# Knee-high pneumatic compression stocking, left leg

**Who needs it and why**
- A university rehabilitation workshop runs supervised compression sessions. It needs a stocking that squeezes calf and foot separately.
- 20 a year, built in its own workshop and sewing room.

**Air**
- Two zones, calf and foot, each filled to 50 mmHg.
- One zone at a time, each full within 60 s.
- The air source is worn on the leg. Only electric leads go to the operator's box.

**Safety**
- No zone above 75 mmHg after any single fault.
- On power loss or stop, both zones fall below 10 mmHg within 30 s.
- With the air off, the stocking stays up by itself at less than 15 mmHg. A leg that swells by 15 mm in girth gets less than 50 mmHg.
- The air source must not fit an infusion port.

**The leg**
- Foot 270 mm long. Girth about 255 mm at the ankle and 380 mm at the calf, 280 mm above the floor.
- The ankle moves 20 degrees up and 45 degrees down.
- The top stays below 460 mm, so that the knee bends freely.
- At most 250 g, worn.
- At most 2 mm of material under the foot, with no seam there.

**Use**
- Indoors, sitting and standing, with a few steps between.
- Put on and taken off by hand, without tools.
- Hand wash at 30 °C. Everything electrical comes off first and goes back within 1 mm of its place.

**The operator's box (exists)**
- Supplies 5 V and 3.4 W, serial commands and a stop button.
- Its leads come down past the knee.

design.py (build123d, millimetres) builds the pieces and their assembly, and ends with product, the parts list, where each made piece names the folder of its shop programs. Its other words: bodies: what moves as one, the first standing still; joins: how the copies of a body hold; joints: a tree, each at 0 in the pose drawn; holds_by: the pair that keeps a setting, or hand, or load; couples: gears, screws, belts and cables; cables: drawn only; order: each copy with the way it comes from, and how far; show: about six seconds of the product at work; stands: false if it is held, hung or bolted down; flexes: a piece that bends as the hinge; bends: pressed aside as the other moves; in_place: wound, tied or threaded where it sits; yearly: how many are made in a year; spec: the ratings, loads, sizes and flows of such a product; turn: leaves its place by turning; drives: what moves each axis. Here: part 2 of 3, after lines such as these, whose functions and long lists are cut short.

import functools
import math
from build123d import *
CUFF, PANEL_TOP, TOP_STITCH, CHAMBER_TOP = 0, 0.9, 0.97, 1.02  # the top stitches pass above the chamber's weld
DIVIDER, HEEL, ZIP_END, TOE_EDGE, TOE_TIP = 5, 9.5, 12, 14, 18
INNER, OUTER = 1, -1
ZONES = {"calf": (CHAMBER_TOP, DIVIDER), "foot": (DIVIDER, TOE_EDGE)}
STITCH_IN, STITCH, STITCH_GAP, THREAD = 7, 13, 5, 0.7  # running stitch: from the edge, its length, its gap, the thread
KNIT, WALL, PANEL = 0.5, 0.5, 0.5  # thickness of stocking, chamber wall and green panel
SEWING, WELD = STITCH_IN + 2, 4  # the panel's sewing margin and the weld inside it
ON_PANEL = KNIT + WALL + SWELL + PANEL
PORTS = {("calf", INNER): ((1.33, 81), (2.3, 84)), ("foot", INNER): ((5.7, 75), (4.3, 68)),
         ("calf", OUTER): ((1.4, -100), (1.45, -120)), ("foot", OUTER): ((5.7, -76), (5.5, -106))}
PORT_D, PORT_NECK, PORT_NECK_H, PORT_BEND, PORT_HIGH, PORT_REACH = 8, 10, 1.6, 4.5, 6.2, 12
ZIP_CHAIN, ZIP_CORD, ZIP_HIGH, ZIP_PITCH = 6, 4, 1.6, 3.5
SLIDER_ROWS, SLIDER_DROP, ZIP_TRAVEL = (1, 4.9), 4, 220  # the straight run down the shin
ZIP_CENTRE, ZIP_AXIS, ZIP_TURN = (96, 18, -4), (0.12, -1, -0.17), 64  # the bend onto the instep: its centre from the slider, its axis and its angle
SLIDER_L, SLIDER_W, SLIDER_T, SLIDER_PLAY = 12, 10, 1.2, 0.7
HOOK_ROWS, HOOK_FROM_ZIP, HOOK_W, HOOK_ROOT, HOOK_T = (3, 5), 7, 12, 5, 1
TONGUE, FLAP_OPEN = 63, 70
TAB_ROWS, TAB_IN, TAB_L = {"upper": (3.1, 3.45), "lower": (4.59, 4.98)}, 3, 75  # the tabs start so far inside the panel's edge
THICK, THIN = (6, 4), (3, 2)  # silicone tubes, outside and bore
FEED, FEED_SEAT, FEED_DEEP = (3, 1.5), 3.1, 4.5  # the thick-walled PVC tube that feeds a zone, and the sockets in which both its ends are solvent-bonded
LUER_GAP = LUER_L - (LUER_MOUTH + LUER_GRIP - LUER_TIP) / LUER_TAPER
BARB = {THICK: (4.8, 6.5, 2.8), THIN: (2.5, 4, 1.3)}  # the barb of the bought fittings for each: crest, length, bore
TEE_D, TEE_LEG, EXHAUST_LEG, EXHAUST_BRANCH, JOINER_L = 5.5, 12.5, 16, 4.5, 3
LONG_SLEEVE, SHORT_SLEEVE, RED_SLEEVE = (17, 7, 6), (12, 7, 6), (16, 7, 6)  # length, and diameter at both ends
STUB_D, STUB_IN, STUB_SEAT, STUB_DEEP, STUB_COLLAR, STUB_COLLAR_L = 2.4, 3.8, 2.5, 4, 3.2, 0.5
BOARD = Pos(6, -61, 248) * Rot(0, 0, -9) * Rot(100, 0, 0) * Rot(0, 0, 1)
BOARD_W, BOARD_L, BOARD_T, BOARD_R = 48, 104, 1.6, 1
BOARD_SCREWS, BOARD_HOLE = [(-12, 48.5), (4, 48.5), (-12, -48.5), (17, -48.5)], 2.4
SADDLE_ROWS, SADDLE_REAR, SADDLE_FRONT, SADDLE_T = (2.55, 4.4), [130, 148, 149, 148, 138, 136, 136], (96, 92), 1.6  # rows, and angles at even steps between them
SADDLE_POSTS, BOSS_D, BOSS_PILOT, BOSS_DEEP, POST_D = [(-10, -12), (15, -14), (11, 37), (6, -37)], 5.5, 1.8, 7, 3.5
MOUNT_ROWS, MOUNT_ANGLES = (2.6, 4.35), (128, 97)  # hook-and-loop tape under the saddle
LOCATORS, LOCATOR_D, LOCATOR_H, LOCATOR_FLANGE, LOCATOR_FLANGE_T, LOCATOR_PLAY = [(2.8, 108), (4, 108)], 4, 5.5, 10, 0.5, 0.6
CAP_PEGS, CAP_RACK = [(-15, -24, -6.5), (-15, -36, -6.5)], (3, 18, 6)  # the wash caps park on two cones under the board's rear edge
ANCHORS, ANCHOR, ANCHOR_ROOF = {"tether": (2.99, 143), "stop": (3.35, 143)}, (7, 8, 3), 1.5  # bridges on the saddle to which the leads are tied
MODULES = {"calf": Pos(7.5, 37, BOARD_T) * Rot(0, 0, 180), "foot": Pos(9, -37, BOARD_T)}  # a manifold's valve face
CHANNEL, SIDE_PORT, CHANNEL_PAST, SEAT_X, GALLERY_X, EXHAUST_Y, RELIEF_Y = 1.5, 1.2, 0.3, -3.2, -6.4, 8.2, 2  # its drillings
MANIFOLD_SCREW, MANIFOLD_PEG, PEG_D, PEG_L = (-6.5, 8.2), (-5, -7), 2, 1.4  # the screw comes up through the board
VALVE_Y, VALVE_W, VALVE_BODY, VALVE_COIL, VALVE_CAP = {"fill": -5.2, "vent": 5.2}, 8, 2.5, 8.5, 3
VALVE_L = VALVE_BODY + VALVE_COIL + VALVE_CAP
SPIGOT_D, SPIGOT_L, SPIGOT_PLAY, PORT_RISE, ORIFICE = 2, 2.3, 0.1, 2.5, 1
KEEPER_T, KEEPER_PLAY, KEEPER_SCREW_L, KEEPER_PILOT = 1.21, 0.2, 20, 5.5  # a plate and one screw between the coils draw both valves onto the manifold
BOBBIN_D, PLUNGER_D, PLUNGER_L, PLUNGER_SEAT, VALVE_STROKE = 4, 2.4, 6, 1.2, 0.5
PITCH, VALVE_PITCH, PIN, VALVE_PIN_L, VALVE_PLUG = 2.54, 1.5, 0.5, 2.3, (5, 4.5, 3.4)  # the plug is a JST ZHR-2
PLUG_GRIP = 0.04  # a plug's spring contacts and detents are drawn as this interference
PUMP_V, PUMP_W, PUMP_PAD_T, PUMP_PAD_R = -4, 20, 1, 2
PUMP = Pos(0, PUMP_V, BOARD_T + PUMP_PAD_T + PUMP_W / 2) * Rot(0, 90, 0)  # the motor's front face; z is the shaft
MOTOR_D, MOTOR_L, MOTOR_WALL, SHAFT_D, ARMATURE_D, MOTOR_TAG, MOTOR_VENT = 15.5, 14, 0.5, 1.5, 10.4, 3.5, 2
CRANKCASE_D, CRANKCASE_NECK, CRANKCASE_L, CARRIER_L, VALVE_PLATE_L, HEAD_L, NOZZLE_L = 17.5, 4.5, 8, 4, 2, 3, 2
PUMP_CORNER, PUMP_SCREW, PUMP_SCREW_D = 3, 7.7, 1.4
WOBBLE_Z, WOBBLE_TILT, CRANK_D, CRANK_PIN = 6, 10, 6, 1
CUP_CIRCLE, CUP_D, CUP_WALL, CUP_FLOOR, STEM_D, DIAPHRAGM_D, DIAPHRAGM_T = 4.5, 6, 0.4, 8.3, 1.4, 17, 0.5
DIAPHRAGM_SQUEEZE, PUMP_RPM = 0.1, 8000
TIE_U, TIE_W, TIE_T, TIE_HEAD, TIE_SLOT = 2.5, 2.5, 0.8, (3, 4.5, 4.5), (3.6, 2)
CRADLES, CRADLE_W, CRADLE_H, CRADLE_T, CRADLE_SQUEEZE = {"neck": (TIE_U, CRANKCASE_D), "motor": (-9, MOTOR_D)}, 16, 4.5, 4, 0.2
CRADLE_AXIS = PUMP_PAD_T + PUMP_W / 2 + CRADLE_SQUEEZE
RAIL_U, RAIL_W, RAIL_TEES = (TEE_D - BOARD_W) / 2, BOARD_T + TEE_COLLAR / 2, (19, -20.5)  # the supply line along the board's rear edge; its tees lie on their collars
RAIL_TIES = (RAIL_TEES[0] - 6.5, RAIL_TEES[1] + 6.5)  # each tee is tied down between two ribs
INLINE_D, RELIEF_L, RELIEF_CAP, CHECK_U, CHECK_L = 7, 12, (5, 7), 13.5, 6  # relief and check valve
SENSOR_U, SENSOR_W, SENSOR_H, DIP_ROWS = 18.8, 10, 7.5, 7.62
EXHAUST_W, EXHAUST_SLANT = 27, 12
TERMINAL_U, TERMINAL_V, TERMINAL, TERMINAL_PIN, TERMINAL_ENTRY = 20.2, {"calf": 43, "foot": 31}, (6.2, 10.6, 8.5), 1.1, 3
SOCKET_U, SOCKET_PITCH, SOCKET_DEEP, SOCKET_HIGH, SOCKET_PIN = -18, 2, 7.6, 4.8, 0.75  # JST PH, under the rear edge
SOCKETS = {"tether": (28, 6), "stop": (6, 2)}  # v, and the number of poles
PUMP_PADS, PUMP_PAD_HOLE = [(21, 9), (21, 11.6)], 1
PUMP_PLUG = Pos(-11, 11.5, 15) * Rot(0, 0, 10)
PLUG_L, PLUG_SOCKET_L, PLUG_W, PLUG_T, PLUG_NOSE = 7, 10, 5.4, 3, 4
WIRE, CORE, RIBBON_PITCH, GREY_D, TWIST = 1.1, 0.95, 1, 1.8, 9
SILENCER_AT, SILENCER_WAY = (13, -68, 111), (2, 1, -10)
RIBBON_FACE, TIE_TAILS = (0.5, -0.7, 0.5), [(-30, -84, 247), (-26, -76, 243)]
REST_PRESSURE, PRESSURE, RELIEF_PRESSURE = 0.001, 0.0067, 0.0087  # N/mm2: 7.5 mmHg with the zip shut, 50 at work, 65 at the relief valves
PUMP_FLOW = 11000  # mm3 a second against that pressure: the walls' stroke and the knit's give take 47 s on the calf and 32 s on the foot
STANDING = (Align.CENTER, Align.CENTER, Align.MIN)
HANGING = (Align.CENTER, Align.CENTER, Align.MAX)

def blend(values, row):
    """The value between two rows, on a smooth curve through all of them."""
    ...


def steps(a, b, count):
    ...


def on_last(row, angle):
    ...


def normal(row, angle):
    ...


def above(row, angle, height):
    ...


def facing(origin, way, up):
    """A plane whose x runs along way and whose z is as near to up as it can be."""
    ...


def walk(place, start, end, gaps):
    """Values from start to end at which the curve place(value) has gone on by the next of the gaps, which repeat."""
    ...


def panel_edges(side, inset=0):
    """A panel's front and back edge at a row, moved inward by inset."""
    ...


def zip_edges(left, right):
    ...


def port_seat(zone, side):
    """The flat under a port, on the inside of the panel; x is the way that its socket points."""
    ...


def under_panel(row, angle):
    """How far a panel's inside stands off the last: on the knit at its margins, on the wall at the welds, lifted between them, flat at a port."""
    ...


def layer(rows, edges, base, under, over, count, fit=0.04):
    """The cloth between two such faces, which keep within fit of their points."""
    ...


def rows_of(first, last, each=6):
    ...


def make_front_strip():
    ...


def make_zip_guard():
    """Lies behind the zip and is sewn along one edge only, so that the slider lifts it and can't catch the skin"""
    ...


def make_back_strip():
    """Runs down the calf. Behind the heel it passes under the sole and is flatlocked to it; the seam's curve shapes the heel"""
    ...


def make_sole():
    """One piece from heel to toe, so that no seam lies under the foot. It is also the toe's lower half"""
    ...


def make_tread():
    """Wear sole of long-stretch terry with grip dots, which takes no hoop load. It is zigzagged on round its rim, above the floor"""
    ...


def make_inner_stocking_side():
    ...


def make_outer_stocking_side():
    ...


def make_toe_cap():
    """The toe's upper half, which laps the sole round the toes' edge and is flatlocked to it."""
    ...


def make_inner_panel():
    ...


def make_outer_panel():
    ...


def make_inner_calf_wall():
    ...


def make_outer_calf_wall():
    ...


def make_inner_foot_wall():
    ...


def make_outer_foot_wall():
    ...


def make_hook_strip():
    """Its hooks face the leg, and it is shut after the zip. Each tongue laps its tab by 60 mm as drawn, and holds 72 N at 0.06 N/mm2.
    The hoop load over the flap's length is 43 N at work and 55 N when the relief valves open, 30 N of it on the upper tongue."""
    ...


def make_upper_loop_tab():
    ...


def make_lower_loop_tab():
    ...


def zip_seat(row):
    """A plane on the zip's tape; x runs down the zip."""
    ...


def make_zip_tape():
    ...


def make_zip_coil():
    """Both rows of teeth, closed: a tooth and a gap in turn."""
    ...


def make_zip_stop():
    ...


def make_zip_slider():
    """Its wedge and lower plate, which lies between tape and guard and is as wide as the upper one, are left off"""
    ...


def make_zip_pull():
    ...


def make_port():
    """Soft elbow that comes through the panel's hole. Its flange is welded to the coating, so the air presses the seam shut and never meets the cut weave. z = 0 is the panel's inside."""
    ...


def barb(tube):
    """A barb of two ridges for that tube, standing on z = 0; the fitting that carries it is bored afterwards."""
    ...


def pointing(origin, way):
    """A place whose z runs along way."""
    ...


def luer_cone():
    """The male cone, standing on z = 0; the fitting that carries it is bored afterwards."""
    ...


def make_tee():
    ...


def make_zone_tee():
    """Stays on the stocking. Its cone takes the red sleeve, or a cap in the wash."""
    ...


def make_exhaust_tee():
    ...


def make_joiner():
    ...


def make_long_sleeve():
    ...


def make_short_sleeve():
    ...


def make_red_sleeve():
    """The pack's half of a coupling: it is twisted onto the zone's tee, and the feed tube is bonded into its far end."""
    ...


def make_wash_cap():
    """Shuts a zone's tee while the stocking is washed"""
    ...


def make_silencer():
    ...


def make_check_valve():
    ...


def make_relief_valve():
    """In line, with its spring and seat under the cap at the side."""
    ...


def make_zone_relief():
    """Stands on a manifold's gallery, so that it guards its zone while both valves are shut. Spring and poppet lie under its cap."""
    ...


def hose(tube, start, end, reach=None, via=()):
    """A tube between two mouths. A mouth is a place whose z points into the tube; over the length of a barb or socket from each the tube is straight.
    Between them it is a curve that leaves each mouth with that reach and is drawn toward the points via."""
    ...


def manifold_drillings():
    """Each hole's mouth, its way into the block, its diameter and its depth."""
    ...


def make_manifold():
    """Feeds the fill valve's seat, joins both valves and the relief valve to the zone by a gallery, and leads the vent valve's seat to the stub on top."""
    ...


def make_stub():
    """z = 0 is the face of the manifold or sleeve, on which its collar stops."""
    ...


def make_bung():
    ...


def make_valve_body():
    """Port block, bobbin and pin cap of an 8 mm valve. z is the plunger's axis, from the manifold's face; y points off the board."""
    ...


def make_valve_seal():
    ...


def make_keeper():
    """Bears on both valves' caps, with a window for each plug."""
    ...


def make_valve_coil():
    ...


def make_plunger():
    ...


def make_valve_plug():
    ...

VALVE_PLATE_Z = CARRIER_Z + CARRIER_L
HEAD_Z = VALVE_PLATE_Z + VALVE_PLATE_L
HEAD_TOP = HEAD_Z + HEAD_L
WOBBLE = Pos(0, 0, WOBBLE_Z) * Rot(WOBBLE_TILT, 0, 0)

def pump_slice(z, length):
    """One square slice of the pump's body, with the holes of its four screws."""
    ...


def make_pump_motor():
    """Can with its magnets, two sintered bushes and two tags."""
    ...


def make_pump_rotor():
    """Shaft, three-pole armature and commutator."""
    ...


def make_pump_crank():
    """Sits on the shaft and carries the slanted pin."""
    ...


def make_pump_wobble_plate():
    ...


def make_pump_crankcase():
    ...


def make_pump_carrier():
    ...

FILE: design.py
def make_pump_diaphragm():
    """Three cups on one rim, each with a stem that the wobble plate works."""
    with BuildPart() as part:
        with Locations((0, 0, VALVE_PLATE_Z)):
            Cylinder(DIAPHRAGM_D / 2, DIAPHRAGM_T, align=HANGING)
            with PolarLocations(CUP_CIRCLE, 3):
                Cylinder(CUP_D / 2, VALVE_PLATE_Z - CUP_FLOOR, align=HANGING)
                Cylinder(STEM_D / 2, VALVE_PLATE_Z - WOBBLE_Z + 1.5, align=HANGING)
                Cylinder(CUP_D / 2 - CUP_WALL, VALVE_PLATE_Z - CUP_FLOOR - 1, align=HANGING, mode=Mode.SUBTRACT)
    return part.part


def make_pump_valve_plate():
    with BuildPart() as part:
        add(pump_slice(VALVE_PLATE_Z, VALVE_PLATE_L))
        with Locations((0, 0, VALVE_PLATE_Z)), PolarLocations(CUP_CIRCLE - 1.5, 3):
            Cylinder(ORIFICE / 2, VALVE_PLATE_L, align=STANDING, mode=Mode.SUBTRACT)
    return part.part


def make_pump_head():
    with BuildPart() as part:
        add(pump_slice(HEAD_Z, HEAD_L))
        with Locations((0, 0, HEAD_TOP)):
            Cone(4, 2.5, NOZZLE_L, align=STANDING)
            with GridLocations(2 * PUMP_SCREW, 2 * PUMP_SCREW, 2, 2):
                Cylinder(PUMP_SCREW_D + 0.1, 0.6, align=HANGING, mode=Mode.SUBTRACT)
            with Locations((0, 0, NOZZLE_L)):
                add(barb(THIN))
        with Locations((0, 0, HEAD_Z)):
            Cylinder(CUP_CIRCLE, HEAD_L / 2, align=STANDING, mode=Mode.SUBTRACT)
            Cylinder(BARB[THIN][2] / 2, 4 * HEAD_L, align=STANDING, mode=Mode.SUBTRACT)
    return part.part


def make_pump_screw():
    with BuildPart() as part:
        Cylinder(PUMP_SCREW_D, 0.9, align=STANDING)
        Cylinder(PUMP_SCREW_D / 2, HEAD_TOP - CRANKCASE_NECK - 1.2, align=HANGING)
        with Locations((0, 0, 0.9)):
            for turn in (0, 90):
                Box(1.6, 0.4, 1, rotation=(0, 0, turn), mode=Mode.SUBTRACT)
    return part.part


PUMP_PAD = (HEAD_TOP - CRANKCASE_NECK, PUMP_W - 2)


def make_pump_pad():
    """Keeps the pump's buzz off the board"""
    with BuildPart() as part:
        with BuildSketch():
            RectangleRounded(*PUMP_PAD, PUMP_PAD_R)
        extrude(amount=PUMP_PAD_T)
    return part.part


def cradle(name):
    """Cut as it stands, with y off the board."""
    with BuildPart() as part:
        with BuildSketch():
            Rectangle(CRADLE_W, CRADLE_H, align=(Align.CENTER, Align.MIN))
            with Locations((0, CRADLE_AXIS)):
                Circle(CRADLES[name][1] / 2, mode=Mode.SUBTRACT)
        extrude(amount=CRADLE_T)
    return part.part


def make_neck_cradle():
    return cradle("neck")


def make_motor_cradle():
    return cradle("motor")


def board_tie(r, under):
    """A cable tie round something of that radius and round the board, whose underside lies so far from its axis; x points toward the board."""
    with BuildPart() as part:
        with BuildSketch():
            for grow, mode in ((TIE_T, Mode.ADD), (0, Mode.SUBTRACT)):
                Circle(r + grow, mode=mode)
                Rectangle(under + grow, 2 * (r + grow), align=(Align.MIN, Align.CENTER), mode=mode)
        extrude(amount=TIE_W / 2, both=True)
        with Locations((under, 0, 0)):
            Box(*TIE_HEAD, align=(Align.MIN, Align.CENTER, Align.CENTER))
    return part.part


def make_pump_tie():
    """Round the pump's neck and through two slots of the board."""
    return board_tie(CRANKCASE_D / 2, PUMP_W / 2 + PUMP_PAD_T + BOARD_T)


def make_tee_tie():
    """Round a tee's leg, through a slot and round the board's rear edge."""
    return board_tie(TEE_D / 2, RAIL_W)


def make_lead_tie():
    """Through a bridge of the saddle and over the lead on it; z = 0 is the bridge's top."""
    wide, high = ANCHOR[1], ANCHOR_ROOF + CORE
    with BuildPart() as part:
        with BuildSketch(Plane.YZ), Locations((0, CORE - high / 2)):
            RectangleRounded(wide + 2 * TIE_T, high + 2 * TIE_T, TIE_T)
            Rectangle(wide, high, mode=Mode.SUBTRACT)
        extrude(amount=TIE_W / 2, both=True)
        with Locations((0, wide / 2, 0)):
            Box(*TIE_HEAD, rotation=(0, 0, 90), align=(Align.MIN, Align.CENTER, Align.CENTER))
    return part.part


# ================================================================ board, saddle and what is soldered in
def spread(middle, pitch, count):
    return [middle + pitch * (k - (count - 1) / 2) for k in range(count)]


def on_module(zone, x, y):
    return tuple((MODULES[zone] * Pos(x, y)).position)[:2]


TERMINAL_PINS = {zone: [(TERMINAL_U, v) for v in spread(TERMINAL_V[zone], PITCH, 4)] for zone in ZONES}
SOCKET_PINS = {name: [(SOCKET_U, v) for v in spread(middle, SOCKET_PITCH, poles)] for name, (middle, poles) in SOCKETS.items()}
SENSOR_PINS = [(u, v) for u, way in zip(spread(SENSOR_U, DIP_ROWS, 2), (-1, 1)) for v in spread(RAIL_TEES[0], PITCH, 3)[::way]]
SENSOR_PIN = 0.8
TIE_SLOTS = [(TIE_SLOT, [(TIE_U, v) for v in spread(PUMP_V, CRANKCASE_D + TIE_T, 2)]), (TIE_SLOT[::-1], [(RAIL_U + (TEE_D + TIE_SLOT[1]) / 2, v) for v in RAIL_TIES])]
SCREW_HOLES = BOARD_SCREWS + [on_module(zone, *MANIFOLD_SCREW) for zone in ZONES]
PLAIN_HOLES = [(BOARD_HOLE, SCREW_HOLES), (PEG_D + 0.3, [on_module(zone, *MANIFOLD_PEG) for zone in ZONES])]
UNDER_SADDLE = ON_PANEL + 2 * HOOK_T
# The top of each bridge; x runs along the lead, toward the back of the leg
ANCHOR_AT = {name: facing(above(row, angle, UNDER_SADDLE + SADDLE_T + ANCHOR[2]), on_last(row, angle + 1) - on_last(row, angle - 1), normal(row, angle)).location
             for name, (row, angle) in ANCHORS.items()}
LOCATOR_AT = [pointing(above(*place, ON_PANEL), normal(*place)) for place in LOCATORS]
CAP_PEG_AT = [pointing(at, (-1, 0, 0)) for at in CAP_PEGS]


def make_board():
    pin_holes = [(TERMINAL_PIN, sum(TERMINAL_PINS.values(), [])), (SOCKET_PIN, sum(SOCKET_PINS.values(), [])), (SENSOR_PIN, SENSOR_PINS), (PUMP_PAD_HOLE, PUMP_PADS)]
    with BuildPart() as part:
        with BuildSketch():
            RectangleRounded(BOARD_W, BOARD_L, BOARD_R)
            for d, places in PLAIN_HOLES + pin_holes:
                with Locations(*places):
                    Circle(d / 2, mode=Mode.SUBTRACT)
            for size, places in TIE_SLOTS:
                with Locations(*places):
                    RectangleRounded(*size, 0.5, mode=Mode.SUBTRACT)
        extrude(amount=BOARD_T)
    return part.part


def make_saddle():
    """A shell that follows the calf, with four bosses, four posts and the wash caps' rack under the board, and a bridge for each lead behind it"""
    def edges(row):
        t = (row - SADDLE_ROWS[0]) / (SADDLE_ROWS[1] - SADDLE_ROWS[0])
        return [blend(angles, t * (len(angles) - 1)) for angles in (SADDLE_REAR, SADDLE_FRONT)]

    def on_calf(rows, edges, under, over):
        return BOARD.inverse() * layer(rows, edges, UNDER_SADDLE, under, over, 10)

    long, wide, high = ANCHOR
    with BuildPart() as part:
        for d, places in ((BOSS_D, BOARD_SCREWS), (POST_D, SADDLE_POSTS)):
            with Locations(*places):
                Cylinder(d / 2, 14, align=HANGING)
        with Locations((Vector(CAP_PEGS[0]) + Vector(CAP_PEGS[1])) / 2 + Vector(CAP_RACK[0], 0, CAP_RACK[2]) / 2):
            Box(*CAP_RACK[:2], 2 * CAP_RACK[2], align=HANGING)
        add(on_calf(rows_of(2, DIVIDER), lambda row: (150, 75), -12, SADDLE_T / 2), mode=Mode.SUBTRACT)
        add(on_calf(rows_of(*SADDLE_ROWS, 12), edges, 0, SADDLE_T))
        with Locations(*CAP_PEG_AT):
            add(luer_cone())
        with Locations(*(BOARD.inverse() * place for place in LOCATOR_AT)):
            Cylinder((LOCATOR_D + LOCATOR_PLAY) / 2, LOCATOR_H, align=STANDING, mode=Mode.SUBTRACT)
        with Locations(*BOARD_SCREWS):
            Cylinder(BOSS_PILOT / 2, BOSS_DEEP, align=HANGING, mode=Mode.SUBTRACT)
        with Locations(*(BOARD.inverse() * place for place in ANCHOR_AT.values())):
            Box(long, wide, high + SADDLE_T / 2, align=HANGING)
            with Locations((0, 0, -ANCHOR_ROOF)):
                Box(TIE_W + 0.7, wide, TIE_T + 0.5, align=HANGING, mode=Mode.SUBTRACT)
        with Locations(BOARD.inverse() * ANCHOR_AT["stop"] * Pos(0, 0, CORE - GREY_D / 2) * Rot(0, 90, 0)):  # the round lead's bed
            Cylinder(GREY_D / 2, long, mode=Mode.SUBTRACT)
    return part.part


def make_locator():
    with BuildPart() as part:
        Cylinder(LOCATOR_D / 2, LOCATOR_H, align=STANDING)
        chamfer(part.edges().sort_by(Axis.Z)[-1], 1)
        Cylinder(LOCATOR_FLANGE / 2, LOCATOR_FLANGE_T, align=STANDING)
    return part.part


def mount_tape(under):
    """One half of the tape that holds the pack. The loop half is welded to the bare panel, before the chambers are closed.
    For the wash the zones are vented, both red sleeves are twisted off, the pack is peeled off, and its two caps go onto the tees"""
    with BuildPart() as part:
        add(layer(rows_of(*MOUNT_ROWS), lambda row: MOUNT_ANGLES, under, 0, HOOK_T, 10))
        with Locations(*LOCATOR_AT):
            Cylinder((LOCATOR_FLANGE + LOCATOR_PLAY) / 2, 2 * LOCATOR_H, mode=Mode.SUBTRACT)
    return part.part


def make_mount_loop():
    return mount_tape(ON_PANEL)


def make_mount_hook():
    return mount_tape(ON_PANEL + HOOK_T)


def make_terminal():
    """Four-pole screw terminal on a 2.54 pitch; the wires enter from +x."""
    deep, long, high = TERMINAL
    with BuildPart() as part:
        Box(deep, long, high, align=STANDING)
        chamfer(part.edges().group_by(Axis.Z)[-1].filter_by(Axis.Y), 1.2)
        with GridLocations(0, PITCH, 1, 4):
            Cylinder(TERMINAL_PIN / 2 - 0.1, BOARD_T + 1.2, align=HANGING)
            with Locations((0, 0, high)):
                Cylinder(1, 1, align=HANGING, mode=Mode.SUBTRACT)
                Box(1.8, 0.4, 1.5, align=HANGING, mode=Mode.SUBTRACT)
            with Locations((deep / 2, 0, TERMINAL_ENTRY)):
                Box(deep, 1.7, 2, mode=Mode.SUBTRACT)
    return part.part


def make_sensor():
    with BuildPart() as part:
        Box(SENSOR_W, SENSOR_W, SENSOR_H, align=STANDING)
        chamfer(part.edges().group_by(Axis.Z)[-1], 0.8)
        with GridLocations(DIP_ROWS, PITCH, 2, 3):
            Cylinder(SENSOR_PIN / 2 - 0.1, BOARD_T + 1.2, align=HANGING)
        with Locations(pointing((-SENSOR_W / 2, 0, RAIL_W - BOARD_T), (-1, 0, 0))):
            add(barb(THIN))
            Cylinder(BARB[THIN][2] / 2, 2 * BARB[THIN][1], mode=Mode.SUBTRACT)
    return part.part


def side_socket(poles):
    """JST PH header that hangs under the board and opens toward -x."""
    wide = SOCKET_PITCH * (poles + 1)
    with BuildPart() as part:
        with Locations((1.5, 0)):
            Box(SOCKET_DEEP, wide, SOCKET_HIGH, align=(Align.MAX, Align.CENTER, Align.MAX))
        with Locations((-1, 0, -SOCKET_HIGH / 2)):
            Box(SOCKET_DEEP, wide - 1.2, SOCKET_HIGH - 1.2, align=(Align.MAX, Align.CENTER, Align.CENTER), mode=Mode.SUBTRACT)
            with Locations((0, 0, -SOCKET_HIGH / 2)):  # the keyway
                Box(SOCKET_DEEP, 1.2, 2, align=(Align.MAX, Align.CENTER, Align.CENTER), mode=Mode.SUBTRACT)
        with GridLocations(0, SOCKET_PITCH, 1, poles):
            Cylinder(SOCKET_PIN / 2 - 0.1, BOARD_T + 0.8, align=STANDING)
    return part.part


def side_plug(poles):
    with BuildPart() as part:
        with Locations((-1, 0, -SOCKET_HIGH / 2)):
            Box(SOCKET_DEEP, SOCKET_PITCH * (poles + 1) - 1.2 + PLUG_GRIP, SOCKET_HIGH - 1.2 + PLUG_GRIP, align=(Align.MAX, Align.CENTER, Align.CENTER))
            Box(SOCKET_DEEP, 1, SOCKET_HIGH / 2, align=(Align.MAX, Align.CENTER, Align.MAX))
    return part.part


def make_pump_plug():
    with BuildPart() as part:
        Box(PLUG_L, PLUG_W, PLUG_T, align=(Align.MIN, Align.CENTER, Align.CENTER))
        chamfer(part.edges().filter_by(Axis.X), 0.4)
        Box(PLUG_NOSE, PLUG_W - 1.2, PLUG_T - 1.2, align=(Align.MAX, Align.CENTER, Align.CENTER))
    return part.part


def make_pump_socket():
    with BuildPart() as part:
        Box(PLUG_SOCKET_L, PLUG_W, PLUG_T, align=(Align.MAX, Align.CENTER, Align.CENTER))
        chamfer(part.edges().filter_by(Axis.X), 0.4)
        Box(PLUG_NOSE, PLUG_W - 1.2, PLUG_T - 1.2, align=(Align.MAX, Align.CENTER, Align.CENTER), mode=Mode.SUBTRACT)
    return part.part


# ================================================================ standard parts
def pan_screw(d, length, head, high):
    with BuildPart() as part:
        Cylinder(head / 2, high, align=STANDING)
        fillet(part.edges().sort_by(Axis.Z)[-1], high / 2)
        Cylinder(d / 2, length, align=HANGING)
        with Locations((0, 0, high)):
            for turn in (0, 90):
                Box(d, d / 4, high, rotation=(0, 0, turn), mode=Mode.SUBTRACT)
    return part.part


def make_board_screw():
    return pan_screw(2.2, 8, 4.2, 1.8)


def make_keeper_screw():
    return pan_screw(2.2, KEEPER_SCREW_L, 4.2, 1.8)


# ================================================================ where the pieces sit
def spot(place, *xyz):
    return (place * Pos(*xyz)).position


def way_of(place, *xyz):
    return spot(place, *xyz) - place.position


def mouth(place, way, length):
    """The place at the end of a leg of that length, with z pointing on outward."""
    return place * pointing(Vector(way) * length, way)


def on_stub(zone, name):
    """The mouth of the tube that is pushed onto that stub, up to its collar."""
    return STUB_AT[zone, name] * Pos(0, 0, STUB_COLLAR_L)


def in_socket(place):
    """The mouth of the feed tube that is bonded into the socket there, down to its floor."""
    return place * Pos(0, 0, -FEED_DEEP)


X, Y, Z = Vector(1, 0, 0), Vector(0, 1, 0), Vector(0, 0, 1)
MANIFOLD_MOUTHS = {name: pointing(at, -Vector(way)) for name, ((at, way, _, _), *_) in manifold_drillings().items()}
STUBS = ("supply", "exhaust")
MANIFOLD_AT = {zone: BOARD * place for zone, place in MODULES.items()}
BUNG_AT = {zone: place * MANIFOLD_MOUTHS["bung"] for zone, place in MANIFOLD_AT.items()}
ZONE_RELIEF_AT = {zone: place * MANIFOLD_MOUTHS["relief"] for zone, place in MANIFOLD_AT.items()}
VALVE_AT = {(zone, job): MANIFOLD_AT[zone] * Plane((0, y, VALVE_W / 2), Y, X).location for zone in ZONES for job, y in VALVE_Y.items()}
VALVE_PLUG_AT = {key: place * Pos(0, 0, VALVE_L) for key, place in VALVE_AT.items()}
KEEPER_AT = {zone: place * Plane((VALVE_L, 0, VALVE_W / 2), Y, X).location for zone, place in MANIFOLD_AT.items()}
PUMP_AT = BOARD * PUMP
PORT_AT = {key: port_seat(*key).location for key in PORTS}
PORT_MOUTH = {key: place * pointing((PORT_REACH, 0, PORT_HIGH), X) for key, place in PORT_AT.items()}
# Each zone's tee stands in its inner port, with the branch toward the back of the leg
ZONE_TEE_AT = {zone: PORT_AT[zone, INNER] * Pos(PORT_REACH + TEE_LEG, 0, PORT_HIGH) * Rot(turn, 0, 0) for zone, turn in (("calf", 185), ("foot", -5))}
RED_SLEEVE_AT = {zone: mouth(place, X, TEE_LEG + LUER_GAP) for zone, place in ZONE_TEE_AT.items()}
FEED_ENDS = {zone: (in_socket(MANIFOLD_AT[zone] * MANIFOLD_MOUTHS["zone"]), in_socket(RED_SLEEVE_AT[zone] * Pos(0, 0, RED_SLEEVE[0]))) for zone in ZONES}
CAP_AT = [BOARD * place * Pos(0, 0, LUER_GAP) for place in CAP_PEG_AT]
CRADLE_AT = {name: BOARD * Plane((u - CRADLE_T / 2, PUMP_V, BOARD_T), Y, X).location for name, (u, _) in CRADLES.items()}
RAIL_TEE_AT = {zone: BOARD * Pos(RAIL_U, v, RAIL_W) * Rot(0, 0, -90) for zone, v in zip(ZONES, RAIL_TEES)}
SHORT_SLEEVE_AT = {"calf": mouth(RAIL_TEE_AT["calf"], -X, TEE_LEG), "foot": mouth(RAIL_TEE_AT["foot"], X, TEE_LEG), "sensor": mouth(RAIL_TEE_AT["calf"], Y, TEE_LEG)}
RELIEF_AT = BOARD * Pos(RAIL_U + TEE_LEG, RAIL_TEES[1], RAIL_W) * Rot(0, 90, 0)
CHECK_AT = BOARD * Pos(CHECK_U, RAIL_TEES[1], RAIL_W) * Rot(0, 90, 0)
SENSOR_AT = BOARD * Pos(SENSOR_U, RAIL_TEES[0], BOARD_T)
EXHAUST_TEE_AT = BOARD * Pos(*on_module("foot", SEAT_X, EXHAUST_Y), EXHAUST_W) * Rot(0, 0, 90 - EXHAUST_SLANT)
BLUE_SLEEVE_AT = mouth(EXHAUST_TEE_AT, X, EXHAUST_LEG)
STUB_AT = {**{(zone, name): MANIFOLD_AT[zone] * MANIFOLD_MOUTHS[name] for zone in ZONES for name in STUBS},
           **{(name, "short"): place * Pos(0, 0, SHORT_SLEEVE[0]) for name, place in SHORT_SLEEVE_AT.items()},
           ("calf", "blue"): BLUE_SLEEVE_AT * Pos(0, 0, LONG_SLEEVE[0])}
SILENCER_PLACE = pointing(SILENCER_AT, SILENCER_WAY)
SOCKET_AT = {name: BOARD * Pos(SOCKET_U, v) for name, (v, _) in SOCKETS.items()}
TERMINAL_AT = {zone: BOARD * Pos(TERMINAL_U, v, BOARD_T) for zone, v in TERMINAL_V.items()}
FLIP = Rot(180, 0, 0)
SLIDER_FROM, SLIDER_TO = (zip_seat(row) for row in SLIDER_ROWS)
SLIDER_AT = facing(SLIDER_FROM.origin, SLIDER_TO.origin - SLIDER_FROM.origin, SLIDER_FROM.z_dir + SLIDER_TO.z_dir).location * Pos(SLIDER_DROP, 0)


# Each tube: its size, its two mouths, and its curve. The thin tube kinks at R 6 and is bent to R 7 at the least; the thick one kinks at R 12 and is bent to R 25.
# The feed tube kinks at R 3.5. The calf's has 46 mm free between sockets 33 mm apart, bows off the leg at R 9, and keeps R 8 with the pack 5 mm off its place
TUBES = {
    "Pump tube": (THIN, PUMP_AT * Pos(0, 0, HEAD_TOP + NOZZLE_L), CHECK_AT * Pos(0, 0, CHECK_L), (13, 11)),
    "Check tube": (THIN, RELIEF_AT * Pos(0, 0, RELIEF_L), CHECK_AT * FLIP),
    "Rail tube": (THICK, mouth(RAIL_TEE_AT["calf"], X, TEE_LEG), mouth(RAIL_TEE_AT["foot"], -X, TEE_LEG)),
    "Sensor tube": (THIN, on_stub("sensor", "short"), mouth(SENSOR_AT * Pos(0, 0, RAIL_W - BOARD_T), -X, SENSOR_W / 2)),
    "Calf supply tube": (THIN, on_stub("calf", "short"), on_stub("calf", "supply"), (14, 17)),
    "Foot supply tube": (THIN, on_stub("foot", "short"), on_stub("foot", "supply"), (15, 15)),
    "Calf feed tube": (FEED, *FEED_ENDS["calf"], (7, 6), [(18, -87, 309), (41, -91, 309), (36, -71, 297)]),
    "Foot feed tube": (FEED, *FEED_ENDS["foot"], (15, 24), [(37, -39, 186), (40, -88, 202)]),
    "Calf exhaust tube": (THIN, on_stub("calf", "exhaust"), on_stub("calf", "blue"), (13, 7)),
    "Foot exhaust tube": (THIN, on_stub("foot", "exhaust"), mouth(EXHAUST_TEE_AT, -Z, EXHAUST_BRANCH)),
    "Hanging tube": (THICK, mouth(EXHAUST_TEE_AT, -X, EXHAUST_LEG), SILENCER_PLACE * FLIP, (18, 12)),
    "Calf cross tube": (THICK, mouth(ZONE_TEE_AT["calf"], Y, TEE_LEG), PORT_MOUTH["calf", OUTER] * Pos(0, 0, JOINER_L), (31, 39),
                        [(-40, -54, 316), (-64, -26, 312), (-62, 2, 322), (-42, 36, 340)]),
    "Foot cross tube": (THICK, mouth(ZONE_TEE_AT["foot"], Y, TEE_LEG), PORT_MOUTH["foot", OUTER] * Pos(0, 0, JOINER_L), (31, 39),
                        [(-23, -30, 151), (-24, 22, 150), (-15, -7, 150)]),
}


def make_tube(name):
    return hose(*TUBES[name])


if __name__ == "__main__":
    valve_body, valve_coil, plunger, valve_plug = make_valve_body(), make_valve_coil(), make_plunger(), make_valve_plug()
    zone_tee, red_sleeve, wash_cap, locator = make_zone_tee(), make_red_sleeve(), make_wash_cap(), make_locator()
    port, joiner, plain_tee, short_sleeve, manifold, terminal = make_port(), make_joiner(), make_tee(), make_short_sleeve(), make_manifold(), make_terminal()
    board_screw, keeper_screw, pump_screw, stub, bung = make_board_screw(), make_keeper_screw(), make_pump_screw(), make_stub(), make_bung()
    valve_seal, keeper, zone_relief, tee_tie, lead_tie = make_valve_seal(), make_keeper(), make_zone_relief(), make_tee_tie(), make_lead_tie()
    assembly = Compound(children=[
        Location() * make_back_strip(),  # Back strip-1
        Location() * make_sole(),  # Sole-1
        Location() * make_tread(),  # Tread-1
        Location() * make_inner_stocking_side(),  # Inner stocking side-1
        Location() * make_outer_stocking_side(),  # Outer stocking side-1
        Location() * make_front_strip(),  # Front strip-1
        Location() * make_zip_guard(),  # Zip guard-1
        Location() * make_toe_cap(),  # Toe cap-1
        Location() * make_zip_tape(),  # Zip tape-1
        Location() * make_zip_coil(),  # Zip coil-1
        zip_seat(ZIP_END - 0.02).location * make_zip_stop(),  # Zip stop-1
        SLIDER_AT * make_zip_slider(),  # Zip slider-1

        SLIDER_AT * Pos(0.6, 0, ZIP_HIGH + SLIDER_PLAY + SLIDER_T) * make_zip_pull(),  # Zip pull-1
        Location() * make_hook_strip(),  # Hook strip-1
        Location() * make_inner_calf_wall(),  # Inner calf wall-1
        Location() * make_outer_calf_wall(),  # Outer calf wall-1
        Location() * make_inner_foot_wall(),  # Inner foot wall-1
        Location() * make_outer_foot_wall(),  # Outer foot wall-1
        Location() * make_inner_panel(),  # Inner panel-1
        Location() * make_outer_panel(),  # Outer panel-1
        Location() * make_upper_loop_tab(),  # Upper loop tab-1
        Location() * make_lower_loop_tab(),  # Lower loop tab-1
        *[place * port for place in PORT_AT.values()],  # Port
        *[PORT_MOUTH[zone, OUTER] * joiner for zone in ZONES],  # Joiner
        *[place * zone_tee for place in ZONE_TEE_AT.values()],  # Zone tee
        *[place * plain_tee for place in RAIL_TEE_AT.values()],  # Tee
        *[place * red_sleeve for place in RED_SLEEVE_AT.values()],  # Red sleeve
        *[place * locator for place in LOCATOR_AT],  # Locating stud
        Location() * make_mount_loop(),  # Mount loop-1
        Location() * make_mount_hook(),  # Mount hook-1
        BOARD * make_saddle(),  # Saddle-1
        *[place * wash_cap for place in CAP_AT],  # Wash cap
        *[place * lead_tie for place in ANCHOR_AT.values()],  # Lead tie
        BOARD * make_board(),  # Board-1
        *[BOARD * Pos(u, v, BOARD_T) * board_screw for u, v in BOARD_SCREWS],  # Board screw
        *[place * terminal for place in TERMINAL_AT.values()],  # Terminal
        SENSOR_AT * make_sensor(),  # Pressure sensor-1
        SOCKET_AT["tether"] * side_socket(SOCKETS["tether"][1]),  # Tether socket-1
        SOCKET_AT["tether"] * side_plug(SOCKETS["tether"][1]),  # Tether plug-1
        SOCKET_AT["stop"] * side_socket(SOCKETS["stop"][1]),  # Stop socket-1
        SOCKET_AT["stop"] * side_plug(SOCKETS["stop"][1]),  # Stop plug-1
        *[place * manifold for place in MANIFOLD_AT.values()],  # Manifold
        *[place * Pos(*MANIFOLD_SCREW, -BOARD_T) * FLIP * board_screw for place in MANIFOLD_AT.values()],  # Manifold screw
        *[place * stub for place in STUB_AT.values()],  # Stub
        *[place * bung for place in BUNG_AT.values()],  # Bung
        *[place * zone_relief for place in ZONE_RELIEF_AT.values()],  # Zone relief valve
        *[VALVE_AT[zone, "fill"] * valve_body for zone in ZONES],  # Fill valve
        *[VALVE_AT[zone, "fill"] * valve_coil for zone in ZONES],  # Fill coil
        *[VALVE_AT[zone, "fill"] * plunger for zone in ZONES],  # Fill plunger
        *[VALVE_AT[zone, "fill"] * valve_seal for zone in ZONES],  # Fill seal
        *[VALVE_AT[zone, "vent"] * valve_body for zone in ZONES],  # Vent valve
        *[VALVE_AT[zone, "vent"] * valve_coil for zone in ZONES],  # Vent coil
        *[VALVE_AT[zone, "vent"] * plunger for zone in ZONES],  # Vent plunger
        *[VALVE_AT[zone, "vent"] * valve_seal for zone in ZONES],  # Vent seal
        *[place * keeper for place in KEEPER_AT.values()],  # Keeper
        *[place * Pos(0, 0, KEEPER_T) * keeper_screw for place in KEEPER_AT.values()],  # Keeper screw
        *[place * valve_plug for place in VALVE_PLUG_AT.values()],  # Valve plug
        BOARD * Pos((CRANKCASE_NECK + HEAD_TOP) / 2, PUMP_V, BOARD_T) * make_pump_pad(),  # Pump pad-1
        CRADLE_AT["neck"] * make_neck_cradle(),  # Neck cradle-1
        CRADLE_AT["motor"] * make_motor_cradle(),  # Motor cradle-1
        PUMP_AT * make_pump_motor(),  # Pump motor-1
        PUMP_AT * make_pump_rotor(),  # Pump rotor-1
        PUMP_AT * make_pump_crank(),  # Pump crank-1
        PUMP_AT * WOBBLE * make_pump_wobble_plate(),  # Pump wobble plate-1
        PUMP_AT * make_pump_crankcase(),  # Pump crankcase-1
        PUMP_AT * make_pump_carrier(),  # Pump carrier-1
        PUMP_AT * make_pump_diaphragm(),  # Pump diaphragm-1
        PUMP_AT * make_pump_valve_plate(),  # Pump valve plate-1
        PUMP_AT * make_pump_head(),  # Pump head-1
        *[PUMP_AT * Pos(x * PUMP_SCREW, y * PUMP_SCREW, HEAD_TOP - 0.6) * pump_screw for x in (-1, 1) for y in (-1, 1)],  # Pump screw
        PUMP_AT * Pos(0, 0, TIE_U) * make_pump_tie(),  # Pump tie-1
        BOARD * PUMP_PLUG * make_pump_plug(),  # Pump plug-1
        BOARD * PUMP_PLUG * make_pump_socket(),  # Pump socket-1
        CHECK_AT * make_check_valve(),  # Check valve-1
        RELIEF_AT * make_relief_valve(),  # Relief valve-1
        *[place * short_sleeve for place in SHORT_SLEEVE_AT.values()],  # Short sleeve
        *[BOARD * Plane((RAIL_U, v, RAIL_W), -Z, Y).location * tee_tie for v in RAIL_TIES],  # Tee tie
        EXHAUST_TEE_AT * make_exhaust_tee(),  # Exhaust tee-1
        BLUE_SLEEVE_AT * make_long_sleeve(),  # Blue sleeve-1
        SILENCER_PLACE * make_silencer(),  # Silencer-1
        Location() * make_tube("Pump tube"),  # Pump tube-1
        Location() * make_tube("Check tube"),  # Check tube-1
        Location() * make_tube("Rail tube"),  # Rail tube-1
        Location() * make_tube("Sensor tube"),  # Sensor tube-1
        Location() * make_tube("Calf supply tube"),  # Calf supply tube-1
        Location() * make_tube("Foot supply tube"),  # Foot supply tube-1
        Location() * make_tube("Calf feed tube"),  # Calf feed tube-1
        Location() * make_tube("Foot feed tube"),  # Foot feed tube-1
        Location() * make_tube("Calf exhaust tube"),  # Calf exhaust tube-1
        Location() * make_tube("Foot exhaust tube"),  # Foot exhaust tube-1
        Location() * make_tube("Hanging tube"),  # Hanging tube-1
        Location() * make_tube("Calf cross tube"),  # Calf cross tube-1
        Location() * make_tube("Foot cross tube"),  # Foot cross tube-1
    ])


# ================================================================ the product
def made(folder, material, finish, **more):
    return {"folder": folder, "material": material, "finish": finish, **more}


def bought(name, material, finish, **more):
    return {"bought": name, "material": material, "finish": finish, **more}


GREEN, BLACK, GREY_BLACK = "#56795f fabric", "#161618 fabric", "#2b2829 fabric"
BLUE, RED, WHITE, DARK = "#3f7fd6 plastic", "#e2483c plastic", "#ecebe6 plastic", "#17171a plastic"
ZIP_UNIT, PUMP_UNIT = "coil zip, size 5, closed end, 360 mm, self-locking slider", "three-cup diaphragm air pump with DC motor, 5 V 1.2 W, 0.8 l/min"
FILL_UNIT, VENT_UNIT = (f"miniature solenoid valve 2/2 with face seal, 8 mm, 5 V 0.5 W, {rest} without current" for rest in ("shut", "open"))
TIE, LOOP_TAPE = "cable tie 2.5 x 100, nylon, 80 N", "weldable loop tape with polyurethane back"
PUMP_LEAD = "two-pole plug and socket, 2.5 mm pitch, 3 A"
SIDES = {INNER: "Inner", OUTER: "Outer"}
WALLS = {(zone, side): f"{SIDES[side]} {zone} wall-1" for zone in ZONES for side in SIDES}
NUMBER = {"calf": 1, "foot": 2}
PORT_COPY = {key: f"Port-{k}" for k, key in enumerate(PORTS, 1)}
STUB_COPY = {key: f"Stub-{k}" for k, key in enumerate(STUB_AT, 1)}
STUB_HOST = {**{(zone, name): f"Manifold-{k}" for zone, k in NUMBER.items() for name in STUBS},
             **{(name, "short"): f"Short sleeve-{k}" for k, name in enumerate(SHORT_SLEEVE_AT, 1)}, ("calf", "blue"): "Blue sleeve-1"}
VALVE_PLUG_COPY = {key: f"Valve plug-{k}" for k, key in enumerate(VALVE_AT, 1)}
PUMP_COPIES = [f"Pump {part}-1" for part in ("motor", "rotor", "crank", "wobble plate", "crankcase", "carrier", "diaphragm", "valve plate", "head")] + [f"Pump screw-{k}" for k in range(1, 5)]
PUMP_SEATS = ["Pump pad-1", *(f"{name.title()} cradle-1" for name in CRADLES)]
ON_PANELS = {INNER: ["Mount loop-1", "Locating stud-1", "Locating stud-2"], OUTER: ["Upper loop tab-1", "Lower loop tab-1"]}
TUBE_ENDS = {"Pump tube": ("Pump head-1", "Check valve-1"), "Check tube": ("Relief valve-1", "Check valve-1"), "Rail tube": ("Tee-1", "Tee-2"),
             "Sensor tube": (STUB_COPY["sensor", "short"], "Pressure sensor-1"), "Calf exhaust tube": (STUB_COPY["calf", "exhaust"], STUB_COPY["calf", "blue"]),
             **{f"{zone.title()} supply tube": (STUB_COPY[zone, "short"], STUB_COPY[zone, "supply"]) for zone in ZONES},
             "Foot exhaust tube": (STUB_COPY["foot", "exhaust"], "Exhaust tee-1"), "Hanging tube": ("Exhaust tee-1", "Silencer-1"),
             "Calf cross tube": ("Zone tee-1", "Joiner-1"), "Foot cross tube": ("Zone tee-2", "Joiner-2")}

# For each zone: the row on that weld, the weld's direction and the range in degrees
WALL_BENDS = {"calf": (3, (-1, 0, 6), [-1, 3]), "foot": (9.5, (-2, 0, 2), [-1, 2])}
# What a wall sweeps in a radian: its area seen from the side (mm2) times its lever (mm)
WALL_SWEEP = {("calf", INNER): 17000 * 47, ("calf", OUTER): 23000 * 65, ("foot", INNER): 15000 * 76, ("foot", OUTER): 13000 * 72}


def valve_copies(zone, job):
    return [f"{job.title()} {part}-{NUMBER[zone]}" for part in ("valve", "coil", "plunger", "seal")]


def put(copies, way, travel=20):
    return {"put": copies if isinstance(copies, list) else [copies], "from": way, "travel": travel}


def along(copies, place, travel=20):
    """Comes from the way in which the place's z points."""
    return put(copies, way_of(place, 0, 0, 1), travel)


def bond_stub(*key):
    return along(STUB_COPY[key], STUB_AT[key], 8)


def tie_on(*copies):
    return [{"put": [copy], "in_place": "tied"} for copy in copies]


def push_on(*tubes):
    return [{"put": [f"{name}-1"], "in_place": "threaded"} for name in tubes]


def cable(d, finish, points, first=None, last=None):
    points = [Vector(p) for p in points]
    ways = [first or points[1] - points[0], *((c - b).normalized() + (b - a).normalized() for a, b, c in zip(points, points[1:], points[2:])), last or points[-1] - points[-2]]
    return {"d": d, "finish": finish, "through": [["garment", p, way.normalized()] for p, way in zip(points, ways)]}


def cores(points, count):
    """The paths of a ribbon's cores, side by side."""
    points = [Vector(p) for p in points]
    across = [(points[min(k + 1, len(points) - 1)] - points[max(k - 1, 0)]).cross(Vector(RIBBON_FACE)).normalized() for k in range(len(points))]
    return [[p + way * offset for p, way in zip(points, across)] for offset in spread(0, RIBBON_PITCH, count)]


def anchored(name, d, pole=0, core=0):
    """A lead's way from the back of its plug, in a slack bow, to its bridge and under the tie."""
    socket, reach, height = SOCKET_AT[name], -1 - SOCKET_DEEP, CORE - d / 2
    return [spot(socket, reach, pole, -SOCKET_HIGH / 2), spot(socket, reach - 6, (pole + core) / 2, -SOCKET_HIGH - 4),
            *(spot(ANCHOR_AT[name], x, -core, height) for x in spread(0, ANCHOR[0] / 2 + 0.5, 3))]


def twisted(path, way):
    """One wire of a pair that is twisted along that curve."""
    turns = round(path.length / TWIST)
    places = [(path.location_at(t), 360 * turns * t) for t in steps(0, 1, 4 * turns)[1:-1]]
    return [spot(facing(place.position, Plane(place).z_dir, OFF_BOARD).location * Rot(angle, 0, 0), 0, way * (WIRE / 2 + 0.05), 0) for place, angle in places]


def valve_wires():
    """Two red wires from each valve's plug to the terminal of its zone."""
    for zone in ZONES:
        ends = [(VALVE_PLUG_AT[zone, job], x) for job in VALVE_Y for x in spread(0, VALVE_PITCH, 2)]
        ends.sort(key=lambda end: spot(end[0], end[1], 0, 0).Z, reverse=zone == "foot")
        for k, ((plug, x), (u, v)) in enumerate(zip(ends, TERMINAL_PINS[zone])):
            start, entry = spot(plug, x, 0, VALVE_PLUG[0]), BOARD_T + TERMINAL_ENTRY
            v0 = (BOARD.inverse() * Pos(start)).position.Y
            if zone == "calf":
                via = [(-15.5, v0, 10), (-11, v0, 15), (0, (v0 + v) / 2, 16), (11, v, 16), (22, v, 14), (27.5, v, 9)]
            else:
                side, high = 1.2 * (k % 2), 1.2 * (k // 2)  # its place in the bundle along the board's edge
                via = [(31.5 + side, v0 + 4, 3 + high), (26 + side, -16, 1 + high), (25.5 + side, 12, 1 + high), (27.5 + side, v - 5, entry - 1 + high)]
            yield cable(WIRE, "#d8452f plastic", [start, *(spot(BOARD, *p) for p in via), spot(BOARD, u + 1, v, entry)], way_of(plug, 0, 0, 1), way_of(BOARD, -1, 0, 0))


def pump_wires():
    """Red and black, twisted, from the motor's tags to the socket, and from the plug to the board."""
    lead = BOARD * PUMP_PLUG
    run = Edge.make_spline([spot(lead, PLUG_L, 0, 0), *(spot(BOARD, *p) for p in ((6, 11.5, 13.5), (17, 10.3, 10), (21, 10.3, 3)))])
    tail = Edge.make_spline([*(spot(BOARD, *p) for p in ((-18, PUMP_V, 13), (-24, -1.5, 13.5), (-28, 4, 14.5), (-26, 8.5, 15))), spot(lead, -PLUG_SOCKET_L - 1, 0, 0)])
    for way, finish, (u, v) in zip((-1, 1), ("#c62a22 plastic", DARK), PUMP_PADS):
        tag, back = spot(PUMP_AT, 0, -way * MOTOR_TAG, -MOTOR_L - 2), spot(lead, -PLUG_SOCKET_L, way * PITCH / 2, 0)
        yield cable(WIRE, finish, [tag, *twisted(tail, way), back], way_of(BOARD, -1, 0, 0), way_of(lead, 1, 0, 0))
        yield cable(WIRE, finish, [spot(lead, PLUG_L, way * PITCH / 2, 0), *twisted(run, way), spot(BOARD, u, v, BOARD_T)], way_of(lead, 1, 0, 0), way_of(BOARD, 0, 0, -1))


def stitches(side):
    """The running stitch along a panel's front edge and top edge: what shows of it, stitch by stitch.
    Its back edge is lockstitched in two rows of 3 mm stitches, which don't run when one is cut; that fine green thread is left off"""
    edges = panel_edges(side, STITCH_IN)
    for place, ends in ((lambda row: (row, edges(row)[0]), (CHAMBER_TOP + 0.05, TOE_EDGE - 0.1)), (lambda angle: (TOP_STITCH, angle), edges(TOP_STITCH))):
        marks = walk(lambda t: on_last(*place(t)), *ends, [STITCH, STITCH_GAP])
        for a, b in zip(marks[::2], marks[1::2]):
            if side == OUTER and any(first < place(b)[0] and place(a)[0] < last and place(a)[1] > -90 for first, last in TAB_ROWS.values()):
                continue  # under a tongue of the flap
            yield cable(THREAD, "#23251f fabric", [above(*place(t), under_panel(*place(t)) + PANEL + lift) for t, lift in zip(steps(a, b, 2), (0.1, THREAD / 2, 0.1))])


RIBBON_COLOURS = ["#f0c52c plastic", "#ee7d24 plastic", "#cf3428 plastic", "#3a2a4a plastic", "#8b8b92 plastic", WHITE]
OFF_BOARD = way_of(BOARD, 0, 0, 1)
FLAP_SEAM = [above(row, zip_edges(-HOOK_FROM_ZIP, 0)(row)[0], KNIT + HOOK_T) for row in HOOK_ROWS]

product = {
    "name": "Knee-high pneumatic compression stocking",
    "yearly": 20,
    "pieces": {
        "Back strip": made("back_strip", "fabric", BLACK),
        "Sole": made("sole", "fabric", BLACK),
        "Tread": made("tread", "fabric", BLACK),
        "Inner stocking side": made("inner_stocking_side", "fabric", BLACK),
        "Outer stocking side": made("outer_stocking_side", "fabric", BLACK),
        "Front strip": made("front_strip", "fabric", BLACK),
        "Toe cap": made("toe_cap", "fabric", BLACK),
        **{f"{name} panel": made(f"{name.lower()}_panel", "fabric", GREEN) for name in SIDES.values()},
        **{f"{name} {zone} wall": made(f"{name.lower()}_{zone}_wall", "fabric", GREEN, flexible=True) for name in SIDES.values() for zone in ZONES},
        "Red sleeve": made("red_sleeve", "ABS", RED),
        "Blue sleeve": made("long_sleeve", "ABS", BLUE),
        "Short sleeve": made("short_sleeve", "ABS", BLUE),
        "Manifold": made("manifold", "ABS", BLUE),
        "Stub": made("stub", "stainless steel 303", "stainless steel"),
        "Keeper": made("keeper", "stainless steel 304", "stainless steel"),
        "Bung": made("bung", "ABS", BLUE),
        "Saddle": made("saddle", "PA12", "#3f5c48 plastic"),
        "Pump pad": made("pump_pad", "rubber NBR", "black rubber"),
        **{f"{name.title()} cradle": made(f"{name}_cradle", "rubber NBR", "black rubber") for name in CRADLES},
        "Board": made("board", "FR4", "#b47a32 plastic"),
        "Zip guard": bought("soft knit tape, 25 mm, cut from the roll", "fabric", BLACK),
        "Hook strip": bought("sew-on hook tape, 100 mm, cut to shape", "fabric", GREY_BLACK, flexible=True),
        **{f"{which.title()} loop tab": bought(f"{LOOP_TAPE}, 20 mm, cut from the roll", "fabric", GREY_BLACK) for which in TAB_ROWS},
        "Mount loop": bought(f"{LOOP_TAPE}, 38 mm, cut to shape", "fabric", GREY_BLACK),
        "Mount hook": bought("plain-backed hook tape, 38 mm, cut to shape", "fabric", GREY_BLACK),
        "Locating stud": bought("weldable stud, 4 mm, on a 10 mm flange", "TPU", DARK),
        "Port": bought("weldable elbow port, 18 mm flange, 4 mm bore", "TPU", "clear"),
        "Zip tape": bought(ZIP_UNIT, "fabric", BLACK),
        "Zip coil": bought(ZIP_UNIT, "PET", "#26262b plastic"),
        "Zip stop": bought(ZIP_UNIT, "PET", "#26262b plastic"),
        "Zip slider": bought(ZIP_UNIT, "zinc", "#2d2c26 paint"),
        "Zip pull": bought(ZIP_UNIT, "zinc", "#2d2c26 paint"),
        "Tee": bought("barbed tee for 4 mm tube", "ABS", WHITE),
        "Zone tee": bought("tee with male Luer slip and two barbs for 4 mm tube", "ABS", WHITE),
        "Wash cap": bought("female Luer cap, not vented", "PP", WHITE),
        "Exhaust tee": bought("barbed reducing tee for 4, 2 and 4 mm tube", "ABS", WHITE),
        "Joiner": bought("barbed straight connector for 4 mm tube", "ABS", WHITE),
        "Silencer": bought("exhaust silencer with barb for 4 mm tube", "PP", WHITE),
        "Check valve": bought("in-line check valve for 2 mm tube", "PP", WHITE),
        "Relief valve": bought("in-line relief valve, opens at 65 mmHg", "ABS", WHITE),
        "Zone relief valve": bought("relief valve cartridge, 6 mm, opens at 65 mmHg", "ABS", "#2a55b8 plastic"),
        **{name: bought(f"{stuff} tube {size[0]} x {size[1]} mm", stuff, "clear", flexible=True, tube=size[0]) for name, (size, *_) in TUBES.items() for stuff in ["PVC" if size == FEED else "silicone"]},
        **{f"{job} {part}": bought(unit, material, finish) for job, unit in (("Fill", FILL_UNIT), ("Vent", VENT_UNIT))
           for part, material, finish in (("valve", "PBT-GF30", BLUE), ("coil", "copper", "#d43a22 plastic"), ("plunger", "stainless steel 430", "stainless steel"), ("seal", "silicone", "black rubber"))},
        "Valve plug": bought("JST ZH housing ZHR-2, 1 A", "PA6", "#ecc92e plastic"),
        "Pump motor": bought(PUMP_UNIT, "steel DC01", "zinc steel", grams=8),
        "Pump rotor": bought(PUMP_UNIT, "copper", "copper", grams=3),
        **{f"Pump {part}": bought(PUMP_UNIT, "ABS", WHITE) for part in ("crank", "wobble plate", "crankcase", "carrier", "valve plate", "head")},
        "Pump diaphragm": bought(PUMP_UNIT, "rubber EPDM", "black rubber"),
        "Pump screw": bought(PUMP_UNIT, "steel C10C", "blackened steel"),
        **{f"{name} tie": bought(TIE, "pa66", "natural white nylon", grams=0.3, flexible=True) for name in ("Pump", "Tee", "Lead")},
        "Pump plug": bought(PUMP_LEAD, "PA6", RED),
        "Pump socket": bought(PUMP_LEAD, "PA6", DARK),
        "Terminal": bought("screw terminal block, four poles, 2.54 mm pitch, 6 A", "PA6", "#1f8a56 plastic"),
        "Pressure sensor": bought("gauge pressure sensor, 0 to 15 kPa, 5 V, analogue, DIP-6 with side port", "PPS-GF40", DARK),
        "Tether socket": bought("JST PH header S6B-PH-K, 2 A", "PA6", WHITE),
        "Tether plug": bought("JST PH housing PHR-6", "PA6", WHITE),
        "Stop socket": bought("JST PH header S2B-PH-K, 2 A", "PA6", WHITE),
        "Stop plug": bought("JST PH housing PHR-2", "PA6", WHITE),
        "Board screw": {"bought": "TAPPING 2.2x8"},
        "Manifold screw": {"bought": "TAPPING 2.2x8"},
        "Keeper screw": {"bought": f"TAPPING 2.2x{KEEPER_SCREW_L}"},
    },
    "bodies": {
        "garment": ["Back strip-1"],
        **{f"{SIDES[side].lower()} {zone} wall": [copy] for (zone, side), copy in WALLS.items()},
        "flap": ["Hook strip-1"],
        "slider": ["Zip slider-1", "Zip pull-1"],
        "rotor": ["Pump rotor-1", "Pump crank-1"],
        "wobble plate": ["Pump wobble plate-1"],
        **{f"{zone} {job} plunger": valve_copies(zone, job)[2:3] for zone, job in VALVE_AT},
    },
    "joins": [
        *([f"{name} stocking side-1", other, "sew"] for name in SIDES.values() for other in ("Back strip-1", "Sole-1", "Front strip-1", "Toe cap-1")),
        *([f"{name} panel-1", other, "sew"] for name in SIDES.values() for other in ("Back strip-1", "Sole-1", "Front strip-1")),  # its top edge is also sewn to the stocking's side
        *([other, "Front strip-1", "sew"] for other in ("Toe cap-1", "Zip tape-1", "Hook strip-1")),
        *([other, "Sole-1", "sew"] for other in ("Back strip-1", "Toe cap-1", "Tread-1")), ["Zip guard-1", "Zip tape-1", "sew"],
        *([copy, f"{SIDES[side]} panel-1", "weld"] for (zone, side), copy in WALLS.items()),  # heat-sealed, film to coating
        *([copy, f"{SIDES[side]} panel-1", "weld"] for (zone, side), copy in PORT_COPY.items()),  # heat-sealed, flange to coating
        *([copy, f"{SIDES[side]} panel-1", "weld"] for side, copies in ON_PANELS.items() for copy in copies),  # heat-sealed, back to outer coating
        ["Mount hook-1", "Saddle-1", "glue"],  # polyurethane contact adhesive; it stays out of the wash
        *([f"Wash cap-{k}", "Saddle-1", "press"] for k in NUMBER.values()),
        *([copy, "Board-1", "solder"] for copy in ("Terminal-1", "Terminal-2", "Pressure sensor-1", "Tether socket-1", "Stop socket-1")),
        ["Tether plug-1", "Tether socket-1", "press"], ["Stop plug-1", "Stop socket-1", "press"],
        *([STUB_COPY[key], host, "glue"] for key, host in STUB_HOST.items()),
        *([f"{name}-{k}", f"Manifold-{k}", "glue"] for name in ("Bung", "Zone relief valve") for k in NUMBER.values()),
        *([copy, valve_copies(*key)[0], "press"] for key, copy in VALVE_PLUG_COPY.items()),
        *([copy, "Board-1", "glue"] for copy in PUMP_SEATS), ["Pump tie-1", "Pump crankcase-1", "tie"], ["Pump tie-1", "Board-1", "tie"],
        *([f"Tee tie-{k}", other, "tie"] for k in NUMBER.values() for other in (f"Tee-{k}", "Board-1")),
        *([f"Lead tie-{k}", "Saddle-1", "tie"] for k in (1, 2)),
        *([f"Zone tee-{k}", f"Red sleeve-{k}", "press"] for k in NUMBER.values()),
        *([f"{zone.title()} feed tube-1", f"{name}-{k}", "glue"] for zone, k in NUMBER.items() for name in ("Manifold", "Red sleeve")),  # solvent-bonded
        *([f"{name}-{k}", PORT_COPY[zone, side], "press"] for zone, k in NUMBER.items() for name, side in (("Zone tee", INNER), ("Joiner", OUTER))),
        ["Tee-1", "Short sleeve-1", "glue"], ["Tee-1", "Short sleeve-3", "glue"], ["Tee-2", "Short sleeve-2", "glue"], ["Tee-2", "Relief valve-1", "glue"],
        ["Exhaust tee-1", "Blue sleeve-1", "glue"],
        *([f"{name}-1", end, "press"] for name, ends in TUBE_ENDS.items() for end in ends),
    ],
    "joints": [
        *({"name": f"{SIDES[side].lower()} {zone}", "type": "hinge", "on": "garment", "moves": f"{SIDES[side].lower()} {zone} wall", "flexes": WALLS[zone, side],
           "at": above(row, panel_edges(side, SEWING + WELD / 2)(row)[1], KNIT + WALL / 2), "axis": Vector(way).normalized() * side, "range": swing}
          for zone, (row, way, swing) in WALL_BENDS.items() for side in SIDES),
        {"name": "flap", "type": "hinge", "on": "garment", "moves": "flap", "flexes": "Hook strip-1", "at": FLAP_SEAM[0], "axis": (FLAP_SEAM[1] - FLAP_SEAM[0]).normalized(),
         "range": [0, FLAP_OPEN], "holds_by": ["Hook strip-1", "Upper loop tab-1"]},
        {"name": "pump", "type": "hinge", "on": "garment", "moves": "rotor", "at": PUMP_AT.position, "axis": way_of(PUMP_AT, 0, 0, 1)},
        {"name": "wobble", "type": "hinge", "on": "rotor", "moves": "wobble plate", "at": (PUMP_AT * WOBBLE).position, "axis": way_of(PUMP_AT * WOBBLE, 0, 0, 1)},
        # A valve is shut at 0. The vent valves are drawn with their current on
        *({"name": f"{zone} {job}", "type": "slide", "on": "garment", "moves": f"{zone} {job} plunger", "at": place.position, "axis": way_of(place, 0, 0, 1), "range": [0, VALVE_STROKE]}
          for (zone, job), place in VALVE_AT.items()),
        {"name": "zip", "type": "turn-slide", "on": "garment", "moves": "slider", "at": SLIDER_AT.position + Vector(ZIP_CENTRE), "axis": way_of(SLIDER_AT, 1, 0, 0),
         "about": Vector(ZIP_AXIS).normalized(), "range": {"slide": [0, ZIP_TRAVEL], "turn": [0, ZIP_TURN]}, "holds_by": ["Zip slider-1", "Zip coil-1"]},
    ],
    "couples": [{"follows": "wobble", "drive": "pump", "ratio": -1, "between": ["Pump wobble plate-1", "Pump diaphragm-1"]}],
    "bends": [["Pump diaphragm-1", "Pump wobble plate-1"], *([f"{SIDES[side]} stocking side-1", copy] for (_, side), copy in WALLS.items())],
    "drives": [
        *({"joint": f"{SIDES[side].lower()} {zone}", "by": [f"{SIDES[side]} panel-1", WALLS[zone, side]],
           "speed": round(math.degrees(PUMP_FLOW / (WALL_SWEEP[zone, INNER] + WALL_SWEEP[zone, OUTER])), 2),
           "rated": round(PRESSURE * swept / 1000, 1), "peak": round(RELIEF_PRESSURE * swept / 1000, 1)} for (zone, side), swept in WALL_SWEEP.items()),
        {"joint": "pump", "by": ["Pump motor-1", "Pump rotor-1"], "rated": 0.0008, "peak": 0.00083, "speed": PUMP_RPM * 6},  # the peak at the controller's current limit
        *({"joint": f"{zone} {job}", "by": valve_copies(zone, job)[::2], "rated": 0.4, "peak": 0.6, "speed": 50} for zone, job in VALVE_AT),
    ],
